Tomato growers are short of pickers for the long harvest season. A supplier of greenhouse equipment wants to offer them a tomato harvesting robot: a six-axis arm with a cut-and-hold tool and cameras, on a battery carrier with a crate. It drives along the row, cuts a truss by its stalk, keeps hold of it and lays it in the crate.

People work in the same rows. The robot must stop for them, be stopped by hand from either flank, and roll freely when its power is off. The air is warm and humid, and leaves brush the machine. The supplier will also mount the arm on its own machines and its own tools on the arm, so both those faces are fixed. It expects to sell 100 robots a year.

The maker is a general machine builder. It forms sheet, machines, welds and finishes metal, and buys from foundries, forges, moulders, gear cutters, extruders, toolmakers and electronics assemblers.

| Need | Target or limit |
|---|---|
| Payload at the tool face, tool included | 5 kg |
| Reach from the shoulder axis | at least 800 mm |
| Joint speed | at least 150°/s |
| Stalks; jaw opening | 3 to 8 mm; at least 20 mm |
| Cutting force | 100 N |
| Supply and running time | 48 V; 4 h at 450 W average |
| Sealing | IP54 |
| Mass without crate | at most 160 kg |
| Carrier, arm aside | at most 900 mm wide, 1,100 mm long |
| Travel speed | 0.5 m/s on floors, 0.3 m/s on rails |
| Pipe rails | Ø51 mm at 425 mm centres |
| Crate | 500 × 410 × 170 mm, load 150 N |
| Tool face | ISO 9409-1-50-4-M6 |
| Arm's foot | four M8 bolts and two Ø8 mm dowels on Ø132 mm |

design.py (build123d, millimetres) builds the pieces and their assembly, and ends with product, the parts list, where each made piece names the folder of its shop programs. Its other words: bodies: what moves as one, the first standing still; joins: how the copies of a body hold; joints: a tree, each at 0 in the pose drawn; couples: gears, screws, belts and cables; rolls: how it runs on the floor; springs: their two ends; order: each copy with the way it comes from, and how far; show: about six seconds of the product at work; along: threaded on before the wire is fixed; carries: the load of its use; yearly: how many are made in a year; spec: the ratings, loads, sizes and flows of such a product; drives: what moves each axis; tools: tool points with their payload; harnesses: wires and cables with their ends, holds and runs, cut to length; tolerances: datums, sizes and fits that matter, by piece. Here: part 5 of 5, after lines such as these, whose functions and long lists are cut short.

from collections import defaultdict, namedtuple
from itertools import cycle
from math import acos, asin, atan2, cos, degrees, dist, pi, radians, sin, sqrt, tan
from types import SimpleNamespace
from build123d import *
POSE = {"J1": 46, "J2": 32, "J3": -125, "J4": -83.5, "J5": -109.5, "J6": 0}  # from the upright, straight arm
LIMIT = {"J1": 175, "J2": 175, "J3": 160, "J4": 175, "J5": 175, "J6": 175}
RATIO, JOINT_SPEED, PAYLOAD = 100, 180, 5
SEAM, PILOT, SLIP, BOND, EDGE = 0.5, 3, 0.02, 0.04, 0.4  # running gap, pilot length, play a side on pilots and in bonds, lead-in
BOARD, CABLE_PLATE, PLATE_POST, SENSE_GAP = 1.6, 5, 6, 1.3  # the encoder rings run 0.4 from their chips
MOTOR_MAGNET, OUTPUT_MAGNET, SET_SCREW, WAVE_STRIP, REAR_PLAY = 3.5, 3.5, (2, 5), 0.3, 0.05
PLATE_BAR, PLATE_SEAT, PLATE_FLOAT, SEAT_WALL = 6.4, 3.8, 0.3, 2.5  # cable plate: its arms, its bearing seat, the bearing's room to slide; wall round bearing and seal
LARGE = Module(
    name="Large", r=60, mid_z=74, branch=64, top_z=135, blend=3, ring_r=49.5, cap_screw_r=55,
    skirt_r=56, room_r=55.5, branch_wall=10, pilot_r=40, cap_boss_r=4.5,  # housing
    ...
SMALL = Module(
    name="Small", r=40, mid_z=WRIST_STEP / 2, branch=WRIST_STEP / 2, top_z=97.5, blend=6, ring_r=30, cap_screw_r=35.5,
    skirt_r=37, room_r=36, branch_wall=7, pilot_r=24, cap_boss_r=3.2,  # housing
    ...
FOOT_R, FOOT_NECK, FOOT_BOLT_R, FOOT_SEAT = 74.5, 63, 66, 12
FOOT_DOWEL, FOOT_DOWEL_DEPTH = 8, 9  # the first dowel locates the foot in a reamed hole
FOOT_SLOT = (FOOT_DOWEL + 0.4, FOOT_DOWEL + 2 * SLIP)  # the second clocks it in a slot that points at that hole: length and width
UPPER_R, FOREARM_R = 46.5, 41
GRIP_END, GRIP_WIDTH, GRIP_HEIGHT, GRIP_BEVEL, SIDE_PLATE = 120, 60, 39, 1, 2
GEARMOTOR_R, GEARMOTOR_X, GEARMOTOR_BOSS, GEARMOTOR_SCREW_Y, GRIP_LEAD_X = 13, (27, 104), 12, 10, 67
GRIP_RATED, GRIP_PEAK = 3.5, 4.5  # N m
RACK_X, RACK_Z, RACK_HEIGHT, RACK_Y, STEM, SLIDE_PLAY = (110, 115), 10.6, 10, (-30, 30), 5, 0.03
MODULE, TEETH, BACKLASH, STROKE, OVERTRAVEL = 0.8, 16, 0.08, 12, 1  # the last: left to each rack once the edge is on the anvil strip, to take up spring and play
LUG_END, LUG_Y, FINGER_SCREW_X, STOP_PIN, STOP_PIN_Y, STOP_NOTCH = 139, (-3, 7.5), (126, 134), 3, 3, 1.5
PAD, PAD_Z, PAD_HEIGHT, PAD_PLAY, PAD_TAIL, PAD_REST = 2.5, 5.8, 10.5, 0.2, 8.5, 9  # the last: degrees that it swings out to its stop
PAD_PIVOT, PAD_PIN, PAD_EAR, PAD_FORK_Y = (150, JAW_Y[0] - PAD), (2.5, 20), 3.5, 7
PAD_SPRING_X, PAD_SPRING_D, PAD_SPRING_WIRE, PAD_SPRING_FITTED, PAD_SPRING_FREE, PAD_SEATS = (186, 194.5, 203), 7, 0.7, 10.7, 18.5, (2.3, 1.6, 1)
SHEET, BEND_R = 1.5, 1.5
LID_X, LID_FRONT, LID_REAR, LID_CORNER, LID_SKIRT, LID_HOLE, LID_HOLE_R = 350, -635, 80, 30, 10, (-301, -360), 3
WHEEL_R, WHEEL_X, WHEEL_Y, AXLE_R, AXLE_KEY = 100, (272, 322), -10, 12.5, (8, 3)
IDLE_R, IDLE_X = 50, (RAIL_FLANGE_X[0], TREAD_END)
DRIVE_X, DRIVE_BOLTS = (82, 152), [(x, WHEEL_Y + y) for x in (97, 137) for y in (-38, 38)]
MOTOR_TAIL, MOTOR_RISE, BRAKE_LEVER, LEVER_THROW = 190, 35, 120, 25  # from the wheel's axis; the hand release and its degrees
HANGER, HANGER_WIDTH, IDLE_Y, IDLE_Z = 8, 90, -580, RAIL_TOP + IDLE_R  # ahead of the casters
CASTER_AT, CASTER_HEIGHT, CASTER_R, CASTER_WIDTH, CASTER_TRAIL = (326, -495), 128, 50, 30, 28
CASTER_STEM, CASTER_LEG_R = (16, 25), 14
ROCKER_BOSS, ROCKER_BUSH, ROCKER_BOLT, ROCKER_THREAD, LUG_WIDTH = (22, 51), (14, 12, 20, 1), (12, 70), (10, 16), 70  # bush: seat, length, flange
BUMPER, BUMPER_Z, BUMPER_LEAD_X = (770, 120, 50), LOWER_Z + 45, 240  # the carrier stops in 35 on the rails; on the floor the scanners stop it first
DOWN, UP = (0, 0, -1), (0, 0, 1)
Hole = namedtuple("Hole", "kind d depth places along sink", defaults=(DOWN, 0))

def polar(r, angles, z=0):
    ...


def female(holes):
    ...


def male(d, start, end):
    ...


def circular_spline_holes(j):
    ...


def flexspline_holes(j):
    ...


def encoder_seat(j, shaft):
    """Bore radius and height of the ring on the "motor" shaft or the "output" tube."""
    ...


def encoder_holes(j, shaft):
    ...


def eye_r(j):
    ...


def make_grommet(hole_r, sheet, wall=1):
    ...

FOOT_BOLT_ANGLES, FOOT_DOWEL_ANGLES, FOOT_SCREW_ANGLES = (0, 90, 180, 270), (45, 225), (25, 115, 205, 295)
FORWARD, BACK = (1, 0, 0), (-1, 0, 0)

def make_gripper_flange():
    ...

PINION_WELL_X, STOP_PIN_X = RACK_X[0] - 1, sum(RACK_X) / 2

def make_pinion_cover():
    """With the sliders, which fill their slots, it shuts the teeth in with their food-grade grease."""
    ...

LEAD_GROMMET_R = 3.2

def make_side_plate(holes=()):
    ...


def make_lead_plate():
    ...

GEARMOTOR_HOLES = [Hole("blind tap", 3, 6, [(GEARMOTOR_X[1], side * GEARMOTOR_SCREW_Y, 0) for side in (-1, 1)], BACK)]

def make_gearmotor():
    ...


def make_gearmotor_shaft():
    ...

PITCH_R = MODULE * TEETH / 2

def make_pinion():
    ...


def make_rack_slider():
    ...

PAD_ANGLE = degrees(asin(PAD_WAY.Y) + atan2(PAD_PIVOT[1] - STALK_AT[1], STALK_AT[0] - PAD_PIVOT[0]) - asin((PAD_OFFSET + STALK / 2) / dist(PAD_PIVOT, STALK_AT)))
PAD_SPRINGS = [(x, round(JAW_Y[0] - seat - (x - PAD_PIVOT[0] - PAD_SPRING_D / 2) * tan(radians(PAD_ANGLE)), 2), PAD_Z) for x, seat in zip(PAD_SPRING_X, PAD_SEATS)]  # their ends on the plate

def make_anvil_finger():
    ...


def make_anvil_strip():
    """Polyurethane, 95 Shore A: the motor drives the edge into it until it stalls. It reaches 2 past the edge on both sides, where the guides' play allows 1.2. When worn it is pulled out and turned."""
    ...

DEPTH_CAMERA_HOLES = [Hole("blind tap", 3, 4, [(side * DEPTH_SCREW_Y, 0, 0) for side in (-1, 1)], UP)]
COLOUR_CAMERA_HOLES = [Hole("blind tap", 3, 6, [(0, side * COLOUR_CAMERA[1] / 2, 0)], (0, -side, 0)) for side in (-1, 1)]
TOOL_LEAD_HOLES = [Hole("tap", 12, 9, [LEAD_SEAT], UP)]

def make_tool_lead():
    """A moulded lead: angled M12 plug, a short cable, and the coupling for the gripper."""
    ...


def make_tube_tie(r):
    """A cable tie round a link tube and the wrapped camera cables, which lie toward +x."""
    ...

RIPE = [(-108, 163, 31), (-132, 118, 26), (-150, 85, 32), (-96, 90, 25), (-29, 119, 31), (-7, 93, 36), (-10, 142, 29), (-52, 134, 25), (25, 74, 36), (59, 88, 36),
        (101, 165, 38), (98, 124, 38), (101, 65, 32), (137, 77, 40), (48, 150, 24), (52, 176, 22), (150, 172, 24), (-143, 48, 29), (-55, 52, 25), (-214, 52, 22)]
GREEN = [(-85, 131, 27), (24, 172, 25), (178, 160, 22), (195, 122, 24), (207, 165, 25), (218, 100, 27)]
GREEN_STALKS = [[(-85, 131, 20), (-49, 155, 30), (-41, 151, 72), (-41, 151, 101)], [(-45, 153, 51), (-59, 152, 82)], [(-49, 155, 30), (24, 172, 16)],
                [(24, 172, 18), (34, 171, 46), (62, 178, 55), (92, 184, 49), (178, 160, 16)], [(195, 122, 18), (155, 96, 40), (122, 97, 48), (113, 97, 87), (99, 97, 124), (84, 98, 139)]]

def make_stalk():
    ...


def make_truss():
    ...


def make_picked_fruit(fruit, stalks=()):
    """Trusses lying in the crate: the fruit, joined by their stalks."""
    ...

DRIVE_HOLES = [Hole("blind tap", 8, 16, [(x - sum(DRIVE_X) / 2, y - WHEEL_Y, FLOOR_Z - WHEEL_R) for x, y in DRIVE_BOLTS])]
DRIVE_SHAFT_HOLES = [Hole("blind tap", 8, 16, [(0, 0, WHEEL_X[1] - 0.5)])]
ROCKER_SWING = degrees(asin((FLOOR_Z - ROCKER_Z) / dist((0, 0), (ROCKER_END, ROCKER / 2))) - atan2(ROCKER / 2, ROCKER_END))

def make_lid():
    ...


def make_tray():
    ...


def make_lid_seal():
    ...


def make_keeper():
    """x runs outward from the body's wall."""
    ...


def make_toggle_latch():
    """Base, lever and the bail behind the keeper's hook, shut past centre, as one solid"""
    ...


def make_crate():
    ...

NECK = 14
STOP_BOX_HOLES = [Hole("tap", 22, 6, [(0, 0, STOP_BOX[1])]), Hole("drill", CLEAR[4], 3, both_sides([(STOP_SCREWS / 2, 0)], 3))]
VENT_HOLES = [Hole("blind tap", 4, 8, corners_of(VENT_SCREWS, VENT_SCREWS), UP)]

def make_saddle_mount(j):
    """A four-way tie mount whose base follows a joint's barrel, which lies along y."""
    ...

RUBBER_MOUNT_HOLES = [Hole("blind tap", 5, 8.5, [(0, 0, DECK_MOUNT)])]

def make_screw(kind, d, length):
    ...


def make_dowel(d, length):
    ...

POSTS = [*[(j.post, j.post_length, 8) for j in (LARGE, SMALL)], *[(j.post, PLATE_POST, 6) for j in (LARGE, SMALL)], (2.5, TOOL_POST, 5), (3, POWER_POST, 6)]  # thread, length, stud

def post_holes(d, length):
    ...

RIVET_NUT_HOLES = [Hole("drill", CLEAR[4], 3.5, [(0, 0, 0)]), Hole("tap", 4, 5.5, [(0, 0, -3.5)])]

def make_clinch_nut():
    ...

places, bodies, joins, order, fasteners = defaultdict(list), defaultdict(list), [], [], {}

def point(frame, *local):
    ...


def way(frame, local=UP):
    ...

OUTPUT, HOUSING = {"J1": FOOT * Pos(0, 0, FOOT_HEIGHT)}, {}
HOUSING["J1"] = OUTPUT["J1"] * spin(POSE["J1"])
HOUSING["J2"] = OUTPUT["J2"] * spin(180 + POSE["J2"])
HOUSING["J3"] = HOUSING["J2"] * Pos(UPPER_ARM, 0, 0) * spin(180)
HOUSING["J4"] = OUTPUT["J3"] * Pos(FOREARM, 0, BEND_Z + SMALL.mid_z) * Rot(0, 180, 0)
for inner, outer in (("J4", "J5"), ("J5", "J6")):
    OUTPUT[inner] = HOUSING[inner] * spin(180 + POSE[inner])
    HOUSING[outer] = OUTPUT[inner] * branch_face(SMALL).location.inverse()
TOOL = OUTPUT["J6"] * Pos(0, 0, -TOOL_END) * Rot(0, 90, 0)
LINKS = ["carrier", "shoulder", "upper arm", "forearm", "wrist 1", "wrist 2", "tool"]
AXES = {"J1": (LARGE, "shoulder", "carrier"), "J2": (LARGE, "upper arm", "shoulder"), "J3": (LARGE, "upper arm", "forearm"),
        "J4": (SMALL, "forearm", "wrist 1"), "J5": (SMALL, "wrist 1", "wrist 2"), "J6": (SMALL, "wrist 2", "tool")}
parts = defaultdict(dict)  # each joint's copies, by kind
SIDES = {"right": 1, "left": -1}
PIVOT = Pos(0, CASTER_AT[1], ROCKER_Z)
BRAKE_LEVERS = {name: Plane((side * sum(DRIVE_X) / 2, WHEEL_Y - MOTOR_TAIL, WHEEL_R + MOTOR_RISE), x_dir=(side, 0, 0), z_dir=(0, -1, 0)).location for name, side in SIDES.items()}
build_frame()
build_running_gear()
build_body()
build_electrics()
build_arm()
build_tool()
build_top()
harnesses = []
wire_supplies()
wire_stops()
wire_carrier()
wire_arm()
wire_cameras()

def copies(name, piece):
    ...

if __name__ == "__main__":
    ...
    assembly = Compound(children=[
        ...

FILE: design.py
        *copies("Gearmotor", make_gearmotor()),  # Gearmotor
        *copies("Gearmotor shaft", make_gearmotor_shaft()),  # Gearmotor shaft
        *copies("Rack slider", make_rack_slider()),  # Rack slider
        *copies("Dowel 3x5", make_dowel(STOP_PIN, 5)),  # Dowel 3x5
        *copies("Cap screw M3x8", make_screw("Cap", 3, 8)),  # Cap screw M3x8
        *copies("Sunk screw M2x4", make_screw("Sunk", 2, 4)),  # Sunk screw M2x4
        *copies("Pinion cover", make_pinion_cover()),  # Pinion cover
        *copies("Pinion", make_pinion()),  # Pinion
        *copies("Side plate", make_side_plate()),  # Side plate
        *copies("Sunk screw M2x6", make_screw("Sunk", 2, 6)),  # Sunk screw M2x6
        *copies("Lead plate", make_lead_plate()),  # Lead plate
        *copies("Lead grommet", make_grommet(LEAD_GROMMET_R, SIDE_PLATE)),  # Lead grommet
        *copies("Gripper flange", make_gripper_flange()),  # Gripper flange
        *copies("Sunk screw M4x16", make_screw("Sunk", 4, 16)),  # Sunk screw M4x16
        *copies("Anvil finger", make_anvil_finger()),  # Anvil finger
        *copies("Anvil strip", make_anvil_strip()),  # Anvil strip
        *copies("Sunk screw M3x12", make_screw("Sunk", 3, 12)),  # Sunk screw M3x12
        *copies("Cap screw M4x10", make_screw("Cap", 4, 10)),  # Cap screw M4x10
        *copies("Small saddle mount", make_saddle_mount(SMALL)),  # Small saddle mount
        *copies("Large saddle mount", make_saddle_mount(LARGE)),  # Large saddle mount
        *copies("Tool lead", make_tool_lead()),  # Tool lead
        *copies("Upper arm tie", make_tube_tie(UPPER_R)),  # Upper arm tie
        *copies("Forearm tie", make_tube_tie(FOREARM_R)),  # Forearm tie
        *copies("Lid", make_lid()),  # Lid
        *copies("Tray", make_tray()),  # Tray
        *copies("Lid seal", make_lid_seal()),  # Lid seal
        *copies("Lid plug", make_grommet(LID_HOLE_R, SHEET, LID_HOLE_R)),  # Lid plug
        *copies("Clinch nut", make_clinch_nut()),  # Clinch nut
        *copies("Keeper", make_keeper()),  # Keeper
        *copies("Toggle latch", make_toggle_latch()),  # Toggle latch
        *copies("Crate", make_crate()),  # Crate
        *copies("Ripe trusses", make_picked_fruit(RIPE)),  # Ripe trusses
        *copies("Green truss", make_picked_fruit(GREEN, GREEN_STALKS)),  # Green truss
        *copies("Stalk", make_stalk()),  # Stalk
        *copies("Truss", make_truss()),  # Truss
    ])

# ---------------------------------------------------------------- Product

ALU, HARD_ALU, CAST_ALU, STEEL, SHEET_STEEL, STAINLESS = "aluminium 6061-T6", "aluminium 7075-T6", "aluminium A356", "mild steel S235", "steel DC01", "stainless steel 304"
WHITE, RED, GREY, BRIGHT, BLACK = "#eceeee paint", "#e8352a paint", "#66757f paint", "aluminium", "#1b1d1f anodised aluminium"
MADE = {
    (CAST_ALU, WHITE): ["Large housing", "Small housing", "Forearm bend"],
    (ALU, WHITE): ["Foot", "Upper tube", "Forearm tube", "Tube flange", "Tool housing"],
    (ALU, BRIGHT): ["Large cable plate", "Small cable plate", "Large front flange", "Small front flange", "Large rear flange", "Small rear flange", "Forearm spigot", "Foot plate",
                    "Tool flange", "Adapter", "Gripper flange", "Side plate", "Lead plate", "Electronics plate", "Rail wheel"],
    (HARD_ALU, BRIGHT): ["Large output flange", "Small output flange", "Blade finger", "Anvil finger", "Pressure plate"],
    (ALU, "#e02a26 anodised aluminium"): ["Large cap ring", "Small cap ring"],
    (ALU, BLACK): ["Gripper body", "Pinion cover"],
    (HARD_ALU, BLACK): ["Camera bracket"],
    ("structural steel S355", "#1b1d1f paint"): ["Camera yoke"],
    ("alloy steel 42CrMo4", "blackened steel"): ["Large motor shaft", "Small motor shaft"],
    (STAINLESS, "stainless steel"): ["Large cable tube", "Small cable tube", "Keeper", "End washer"],
    ("stainless spring steel 301", "stainless steel"): ["Plate spring"],
    ("stainless steel 420", "stainless steel"): ["Blade", "Pinion"],
    ("stainless steel 420", "blackened steel"): ["Rack slider"],
    ("ABS", "#f2f3f3 plastic"): ["Large cap", "Small cap"],
    ("rubber EPDM", "#8d96a0 rubber"): ["Grey band"],
    ("foam", "black foam"): ["Lid seal", "Battery pad", "Large cap gasket", "Small cap gasket"],  # closed-cell EPDM sponge
    ("acetal (POM)", "white plastic"): ["Idle wheel"],
    ("TPU", "#c8922a plastic"): ["Rail tyre"],
    ("TPU", "#d9dcdc plastic"): ["Anvil strip"],
    ("FR4", "green"): ["Large drive board", "Small drive board", "Tool board", "Power board"],
    (STEEL, RED): ["Floor plate", "Side rail", "Front member", "Cross member", "Frame post", "Column", "Head plate", "Axle hanger", "Idle axle", "Caster leg", "Stop arm", "Rocker lug", "Rocker beam", "Rocker boss"],
    (ALU, RED): ["Arm plate"],
    (SHEET_STEEL, RED): ["Lid", "Tray"],
    (SHEET_STEEL, GREY): ["Body", "Rear panel", "Battery strap", "Camera angle"],
}


def bought(what, finish, grams, material="steel", **more):
    return {"bought": what, "finish": finish, "material": material, "grams": grams, **more}


def joint_units(j, gear, motor, bearing, tube_bearing, brake, grams):
    reducer, motor, brake = f"strain wave reducer, size {gear}, high-torque series, {RATIO}:1, hollow, with crossed roller bearing and slotted flange", f"frameless servo motor 48 V {motor} W", f"spring-applied brake 48 V {brake} N m, with hand release"
    units = {
        "circular spline": (reducer, "steel", "steel", {"threads": female(circular_spline_holes(j))}), "flexspline": (reducer, "steel", "steel", {"threads": female(flexspline_holes(j))}),
        "wave generator": (reducer, "steel", "steel", {}), "stator": (motor, "copper", "steel", {}), "rotor": (motor, "steel", "steel", {}), "bearing inner ring": (bearing, "steel", "steel", {}), "bearing outer ring": (bearing, "steel", "steel", {}),
        "brake": (brake, "blackened steel", "steel", {}), "brake disc": (brake, "steel", "steel", {}),
        "shaft seal": (f"rotary shaft seal {j.bearing[0]} x {j.seal[0]} x {j.seal[1]}", "black rubber", "rubber NBR", {}),
        "wave spring": (f"nested wave spring, {j.spring_turns} turns, for a {j.bearing[1]} mm bearing", "steel", "spring steel", {"flexible": True}),
        "tube seal": (f"rotary shaft seal {2 * j.tube_r:g} x {j.tube_seal[0]} x {j.tube_seal[1]}", "black rubber", "rubber NBR", {}),
        **{f"{shaft} encoder ring": (f"nonius encoder ring {2 * j.code_r:g} mm, 32 and 31 pole pairs, {j.pole:g} mm poles, on a hub, bore {2 * encoder_seat(j, shaft)[0]:g}",
                                     "dark grey", "aluminium", {"threads": female(encoder_holes(j, shaft))}) for shaft in ("motor", "output")},
        **{f"tube bearing {ring} ring": ("ball bearing {}-2RS, {} x {} x {}".format(tube_bearing, *j.tube_bearing), "steel", "steel", {}) for ring in ("inner", "outer")},
        "seam seal": (f"rotary lip seal, outside sealing, for a {2 * j.skirt_r} mm bore", "black rubber", "rubber NBR", {}),
        "eye grommet": (f"thin-walled grommet for a {2 * eye_r(j):g} mm hole in a {CABLE_PLATE - PLATE_SEAT:.1f} mm wall", "black rubber", "rubber", {}),
    }
    return {f"{j.name} {kind}": bought(what, finish, g, material, **more) for (kind, (what, finish, material, more)), g in zip(units.items(), grams)}


GEARMOTOR = f"servo gearmotor {2 * GEARMOTOR_R} mm, 24 V 30 W, planetary, {GRIP_RATED} N m, with built-in CAN controller"
DRIVE_UNIT = "servo gearmotor 48 V 200 W, 50:1 bevel planetary, with absolute encoder, and brake with latching hand release"
CASTER, DEPTH, FRUIT = "swivel castor 100 mm, polyurethane, 150 kg, stem M16 x 25", "stereo depth camera 90 x 25 x 25, USB", "truss of cherry tomatoes"
NECK_THREAD = male(22, 0, -NECK)
BOUGHT = {
    **joint_units(LARGE, 25, 500, "ball bearing 6806-2RS, 30 x 42 x 7", 6704, 2, (780, 340, 150, 560, 145, 10, 15, 260, 40, 5, 2.2, 3, 10, 12, 2.5, 3.5, 0.8, 0.4)),
    **joint_units(SMALL, 14, 100, "BEARING 6803", 6700, 0.4, (230, 100, 32, 120, 28, 3, 5, 65, 12, 2, 0.7, 1.2, 5, 5, 0.8, 1.1, 0.5, 0.1)),
    **{f"Post M{d}x{length}": bought(f"hexagonal spacer M{d} x {length}, male-female", "brass", round(0.02 * d * d * length, 1), "brass", threads=male(d, 0, -stud) + female(post_holes(d, length))) for d, length, stud in POSTS},
    "Set screw": {"bought": "ISO4026 M{}x{}".format(*SET_SCREW)}, "Clinch nut": {"bought": "CLINCH M3"},
    "Rivet nut": bought("blind rivet nut M4, knurled, small countersunk head", "zinc steel", 1.2, threads=female(RIVET_NUT_HOLES)),
    "Tool socket": bought("M12 panel socket, 8 poles, with leads", "nickel", 12, "brass", threads=male(12, 0, -7) + male(12, 3, 11)),
    "Teach button": bought("sealed push button switch M8, with leads", "#77797c plastic", 4, "brass", threads=male(8, 0, -6)),
    "Tool lead": bought("moulded M12 lead, angled plug to coupling", "#2c3440 plastic", 35, "TPU", threads=female(TOOL_LEAD_HOLES)),
    "Gearmotor": bought(GEARMOTOR, "blackened steel", 260, threads=female(GEARMOTOR_HOLES)),
    "Gearmotor shaft": bought(GEARMOTOR, "steel", 5),
    "Lead grommet": bought("rubber grommet for a 6.4 mm hole", "black rubber", 0.3, "rubber"),
    "Depth camera": bought(DEPTH, "aluminium", 68, "aluminium", threads=female(DEPTH_CAMERA_HOLES)),
    "Depth camera glass": bought(DEPTH, "#12241a plastic", 4, "glass"),
    "Colour camera": bought("colour camera 36 x 36, USB, 5 V 1.2 W", "#26282a paint", 40, "aluminium", threads=female(COLOUR_CAMERA_HOLES)),
    "Upper arm tie": bought("cable tie 4.8 x 380", "white plastic", 2, "PA6"),
    "Forearm tie": bought("cable tie 4.8 x 350", "white plastic", 2, "PA6"),
    "Drive unit": bought(DRIVE_UNIT, "dark grey paint", 3600, "aluminium", threads=female(DRIVE_HOLES)),
    "Drive shaft": bought(DRIVE_UNIT, "steel", 1100, threads=female(DRIVE_SHAFT_HOLES)),
    "Brake lever": bought(DRIVE_UNIT, "zinc steel", 120),
    "Rocker bush": bought("flanged plain bush 12 x 14 x 12, PTFE on bronze", "bronze", 5, "phosphor bronze"),
    "Rocker bolt": bought("shoulder screw ISO 7379, 12 x 70, M10", "blackened steel", 85, threads=male(ROCKER_THREAD[0], -ROCKER_BOLT[1], -ROCKER_BOLT[1] - ROCKER_THREAD[1])),
    "Rocker nut": {"bought": f"ISO7040 M{ROCKER_THREAD[0]}"},
    "Floor wheel": bought("polyurethane drive wheel 200 x 50, bore 25 with keyway", "black plastic", 2400, "TPU"),
    "Caster stem": bought(CASTER, "zinc steel", 100, threads=male(CASTER_STEM[0], 0, CASTER_STEM[1])),
    "Caster fork": bought(CASTER, "zinc steel", 440), "Caster wheel": bought(CASTER, "black plastic", 220, "TPU"),
    "Laser scanner": bought("safety laser scanner 24 V 4 W, 275 degrees, with two switching outputs, and range data on Ethernet", "black plastic", 300, "PC"),
    "Floor grommet": bought("slit cable grommet for a 26 mm hole and a 5 mm cable", "black rubber", 5, "rubber"),
    "Column grommet": bought("rubber grommet for a 50 mm hole", "black rubber", 3, "rubber"),
    "Lid plug": bought("blind rubber grommet for a 6 mm hole", "black rubber", 0.2, "rubber"),
    "Battery": bought("lithium iron phosphate battery 48 V 50 Ah, 15 cells, with handles, management board, protection, thermistor, switched charge port, two CAN sockets and 25 A fuse", "black plastic", 24000, "ABS"),
    "Tie mount": bought("self-adhesive cable tie mount 19 x 19", "white plastic", 0.7, "PA6"),
    **{f"{j.name} saddle mount": bought(f"self-adhesive cable tie mount 19 x 19 for {2 * j.r} mm tubes", "white plastic", 0.7, "PA6") for j in (LARGE, SMALL)},
    "Rubber mount": bought("rubber mount 16 x 20, M5 male-female", "black rubber", 15, "rubber NR", threads=male(5, 0, -8) + female(RUBBER_MOUNT_HOLES)),
    "Arm controller": bought("compact arm controller 48 V DC with 24 V logic supply, 15 A current limit, two-channel stop input and Ethernet", "dark grey paint", 2100),
    "Wheel driver": bought("two-channel servo driver 48 V 2 x 8 A, CAN, with 24 V logic supply, absolute encoder inputs, brake outputs and two-channel stop input", "black paint", 380, "aluminium"),
    "Brake chopper": bought("brake chopper 56 V with resistor, 10 A for seconds", "aluminium", 230, "aluminium"),
    "Converter": bought("DC converter 48 V to 24 V and 12 V, 100 W, with fused outlets", "aluminium", 220, "aluminium"),
    "Vision computer": bought("fanless vision computer 12 V 40 W with inertial unit and two CAN ports", "dark grey paint", 900, "aluminium"),
    "Radio router": bought("Wi-Fi router and network switch 12 V 5 W, with aerial socket", "black paint", 240, "aluminium"),
    "Safety relay": bought("configurable two-channel safety relay 24 V with monitored reset, override input, contact feedback and delayed outputs", "yellow plastic", 380, "PC V0"),
    "Filter fan": bought("filter fan 12 V 3 W, 50 m3/h, IP54, with gasket and finger guard", "dark grey plastic", 220, "ABS", threads=female(VENT_HOLES)),
    "Outlet filter": bought("louvred outlet filter 120 x 120, IP54, with gasket", "dark grey plastic", 80, "ABS", threads=female(VENT_HOLES)),
    "Reset button": bought("sealed push button switch, M22", "blue plastic", 25, "PC V0", threads=NECK_THREAD),
    "Service socket": bought("RJ45 panel socket, M22, with cap and lead", "black plastic", 25, "PC V0", threads=NECK_THREAD),
    "Aerial": bought("Wi-Fi rod antenna for panel mounting, M22, with lead", "black plastic", 45, "ASA", threads=NECK_THREAD),
    "Stop button": bought("emergency stop switch, M22, two channels", "red plastic", 45, "PC V0", threads=NECK_THREAD),
    "Stop box": bought("enclosure for one M22 button, 68 x 68 x 45, IP65", "yellow plastic", 75, "PC V0", threads=female(STOP_BOX_HOLES)),
    "Tube plug": bought("ribbed plug for square tube 30 x 30 x 2", "black plastic", 5, "LDPE"),
    "Override switch": bought("key switch with spring return, M22, two channels", "black plastic", 50, "PC V0", threads=NECK_THREAD),
    "Isolator": bought("battery isolator switch 60 V 50 A, M22", "black plastic", 70, "PC V0", threads=NECK_THREAD),
    "Charge socket": bought("charge socket 60 V 25 A, M22, with cap", "black plastic", 25, "PC V0", threads=NECK_THREAD),
    "Arm socket": bought("M17 panel socket, 6 poles, 14 A a pole", "nickel", 35, "brass", threads=NECK_THREAD),
    "Cable entry": bought("split cable gland M22", "black plastic", 10, "PA6", threads=NECK_THREAD),
    "Battery gauge": bought("battery gauge display 82 x 42", "#bcd0e4 plastic", 40, "PC", threads=NECK_THREAD),
    "Bumper": bought("safety bumper switch 770 x 120 x 50, foam on a rail", "black rubber", 1350, "aluminium",
                     threads=[{**NECK_THREAD[0], "from": (x, 0, 0), "to": (x, 0, -NECK)} for x in (-BUMPER_LEAD_X, BUMPER_LEAD_X)]),
    "Panel nut": bought("lock nut M22 x 1.5", "nickel", 6, "brass", threads=female([Hole("tap", 22, 4, [(0, 0, 4)])])),
    "Toggle latch": bought("toggle latch with bail", "stainless steel", 28, STAINLESS),
    "Crate": bought("perforated harvest crate 500 x 410 x 170", "#1fa8e6 plastic", 1300, "PP"),
    "Ripe trusses": bought("picked tomatoes", "#e8281c plastic", 330, "fruit", prop=True),
    "Green truss": bought("unripe tomatoes", "#4c8a3a plastic", 55, "fruit", prop=True),
    "Stalk": bought(FRUIT, "#4c7a30 plastic", 1, "fruit", prop=True),
    "Truss": bought(FRUIT, "#f04020 plastic", 85, "fruit", prop=True),
}
OPEN = round(STROKE / PITCH_R * 180 / pi, 2)  # degrees of the pinion from shut to open
joints, couples, drives = [], [], []


def hinge(name, on, moves, at, axis, **more):
    joints.append({"name": name, "type": "hinge", "on": on, "moves": moves, "at": at, "axis": axis, **more})


for k, (axis, (j, case, driven)) in enumerate(AXES.items()):
    at, along, mine = HOUSING[axis].position, way(HOUSING[axis]), parts[axis]
    hinge(axis, LINKS[k], LINKS[k + 1], at, along, range=[-LIMIT[axis] - POSE[axis], LIMIT[axis] - POSE[axis]])
    hinge(f"{axis} rotor", case, f"{axis} rotor", at, along)
    couples.append({"follows": f"{axis} rotor", "drive": axis, "ratio": RATIO if case == LINKS[k + 1] else -RATIO, "between": [mine["wave generator"], mine["flexspline"]], "unit": True})
    drives.append({"joint": axis, "by": [mine["stator"], mine["rotor"]], "rated": j.rated, "peak": j.peak, "speed": JOINT_SPEED, "brake": True})

hinge("gripper", "tool", "pinion", point(TOOL, RACK_X[0], 0, 0), way(TOOL, BACK), range=[0, OPEN])  # without load; in a cut the pinion runs on by what the fingers spring, 0.6 a rack
drives.append({"joint": "gripper", "by": ["Gearmotor-1", "Gearmotor shaft-1"], "rated": GRIP_RATED, "peak": GRIP_PEAK, "speed": 290, "brake": False})
for name, side, slider in (("anvil jaw", -1, "Rack slider-1"), ("blade jaw", 1, "Rack slider-2")):
    joints.append({"name": name, "type": "slide", "on": "tool", "moves": name, "at": point(TOOL, STOP_PIN_X, 0, side * RACK_Z), "axis": way(TOOL, (0, side, 0)), "range": [0, STROKE]})
    couples.append({"follows": name, "drive": "gripper", "ratio": STROKE / OPEN, "between": [slider, "Pinion-1"]})
hinge("pressure plate", "blade jaw", "pressure plate", point(TOOL, *PAD_PIVOT, PAD_Z), way(TOOL, DOWN), range=[-PAD_ANGLE, PAD_REST - PAD_ANGLE], after={"gripper": OPEN})

hinge("rocker", "carrier", "rocker", PIVOT.position, (0, 1, 0), range=[-ROCKER_SWING, ROCKER_SWING], holds_by="load")
for k, (name, side) in enumerate(SIDES.items(), 1):
    hinge(f"{name} brake lever", "carrier", f"{name} brake lever", BRAKE_LEVERS[name].position, (0, -side, 0), range=[0, LEVER_THROW], holds_by=[f"Drive unit-{k}", f"Brake lever-{k}"])
    hinge(f"{name} wheel", "carrier", f"{name} wheel", (side * sum(DRIVE_X) / 2, WHEEL_Y, WHEEL_R), FORWARD)
    hinge(f"{name} idle wheel", "carrier", f"{name} idle wheel", (side * sum(IDLE_X) / 2, IDLE_Y, IDLE_Z), FORWARD)
    hinge(f"{name} caster", "rocker", f"{name} caster", (side * CASTER_AT[0], CASTER_AT[1], CASTER_HEIGHT), UP)
    hinge(f"{name} caster wheel", f"{name} caster", f"{name} caster wheel", (side * CASTER_AT[0], CASTER_AT[1] + CASTER_TRAIL, CASTER_R), FORWARD)
    drives.append({"joint": f"{name} wheel", "by": [f"Drive unit-{k}", f"Drive shaft-{k}"], "rated": 20, "peak": 50, "speed": 350, "brake": True})

HOME, AT_ROW, AT_STALK, OVER_CRATE = (dict(zip(AXES, angles)) for angles in ([0] * 6, (-12, -11, 16, -5, 48, -22), (-22, -30, 31, -9, 39, -22), (44, -24, -33, -42, 4, 6)))
OPENED, SHUT = {"gripper": OPEN, "pressure plate": PAD_REST - PAD_ANGLE}, {"gripper": 0, "pressure plate": 0}

product = {
    "name": "Tomato truss harvesting robot",
    "yearly": 100,
    "pieces": {**{name: {"folder": name.lower().replace(" ", "_"), "material": material, "finish": finish} for (material, finish), names in MADE.items() for name in names}, **BOUGHT, **fasteners},
    "bodies": bodies,
    "joins": joins,
    "joints": joints,
    "couples": couples,
    "drives": drives,
    "springs": [{"copy": f"Plate spring-{k}", "from": ["pressure plate", point(TOOL, x, y, z)], "to": ["blade jaw", point(TOOL, x, y + PAD_SPRING_FITTED, z)]} for k, (x, y, z) in enumerate(PAD_SPRINGS, 1)],
    "tools": [{"on": "Tool flange-1", "at": TOOL.position, "payload_kg": PAYLOAD}],
    # It is on its floor wheels; in the row it runs on the pipe rails, on the four flanged wheels
    "rolls": {"along": [0, -1, 0], "wheels": [[f"{name} {wheel}", f"{piece}-{k}"] for k, name in enumerate(SIDES, 1) for wheel, piece in (("wheel", "Floor wheel"), ("caster wheel", "Caster wheel"))]},
    "carries": [{"on": ["Crate-1"], "newtons": 150}],
    "tolerances": {"Foot": {"features": [{"at": polar(FOOT_BOLT_R + FOOT_SLOT[0] / 2, FOOT_DOWEL_ANGLES, FOOT_DOWEL_DEPTH / 2)[1], "size": [-SLIP, SLIP]}]}},  # the dowel slot's width
    "harnesses": harnesses,
    "order": order,
    "show": [{"move": {"roll": 250, **AT_ROW, **OPENED}, "seconds": 1.3}, {"move": AT_STALK, "seconds": 0.8}, {"move": SHUT, "seconds": 0.5}, {"move": AT_ROW, "seconds": 0.7},
             {"move": OVER_CRATE, "seconds": 1.4}, {"move": OPENED, "seconds": 0.5}, {"move": HOME | SHUT, "seconds": 1.2}],
    # IP54 is the arm's rating: the carrier is sealed from above and drains round its floor
    # Each rack gets 270 N. The guides' friction and the plate's springs leave 130 N at the middle of the blade on an 8 mm stalk, and 100 N at peak torque if the guides run dry
    "spec": {"grams": 148000, "volts": 48, "watts": 450, "ip": 54, "run_hours": 4, "mates": [["Tool flange-1", "PCD 50"], ["Foot-1", "PCD 132"]],
             "work": [{"drive": "gripper", "by": "motor", "out": "blade jaw", "travel": STROKE, "newtons": 100, "rated": 1000 * GRIP_RATED}]},
}
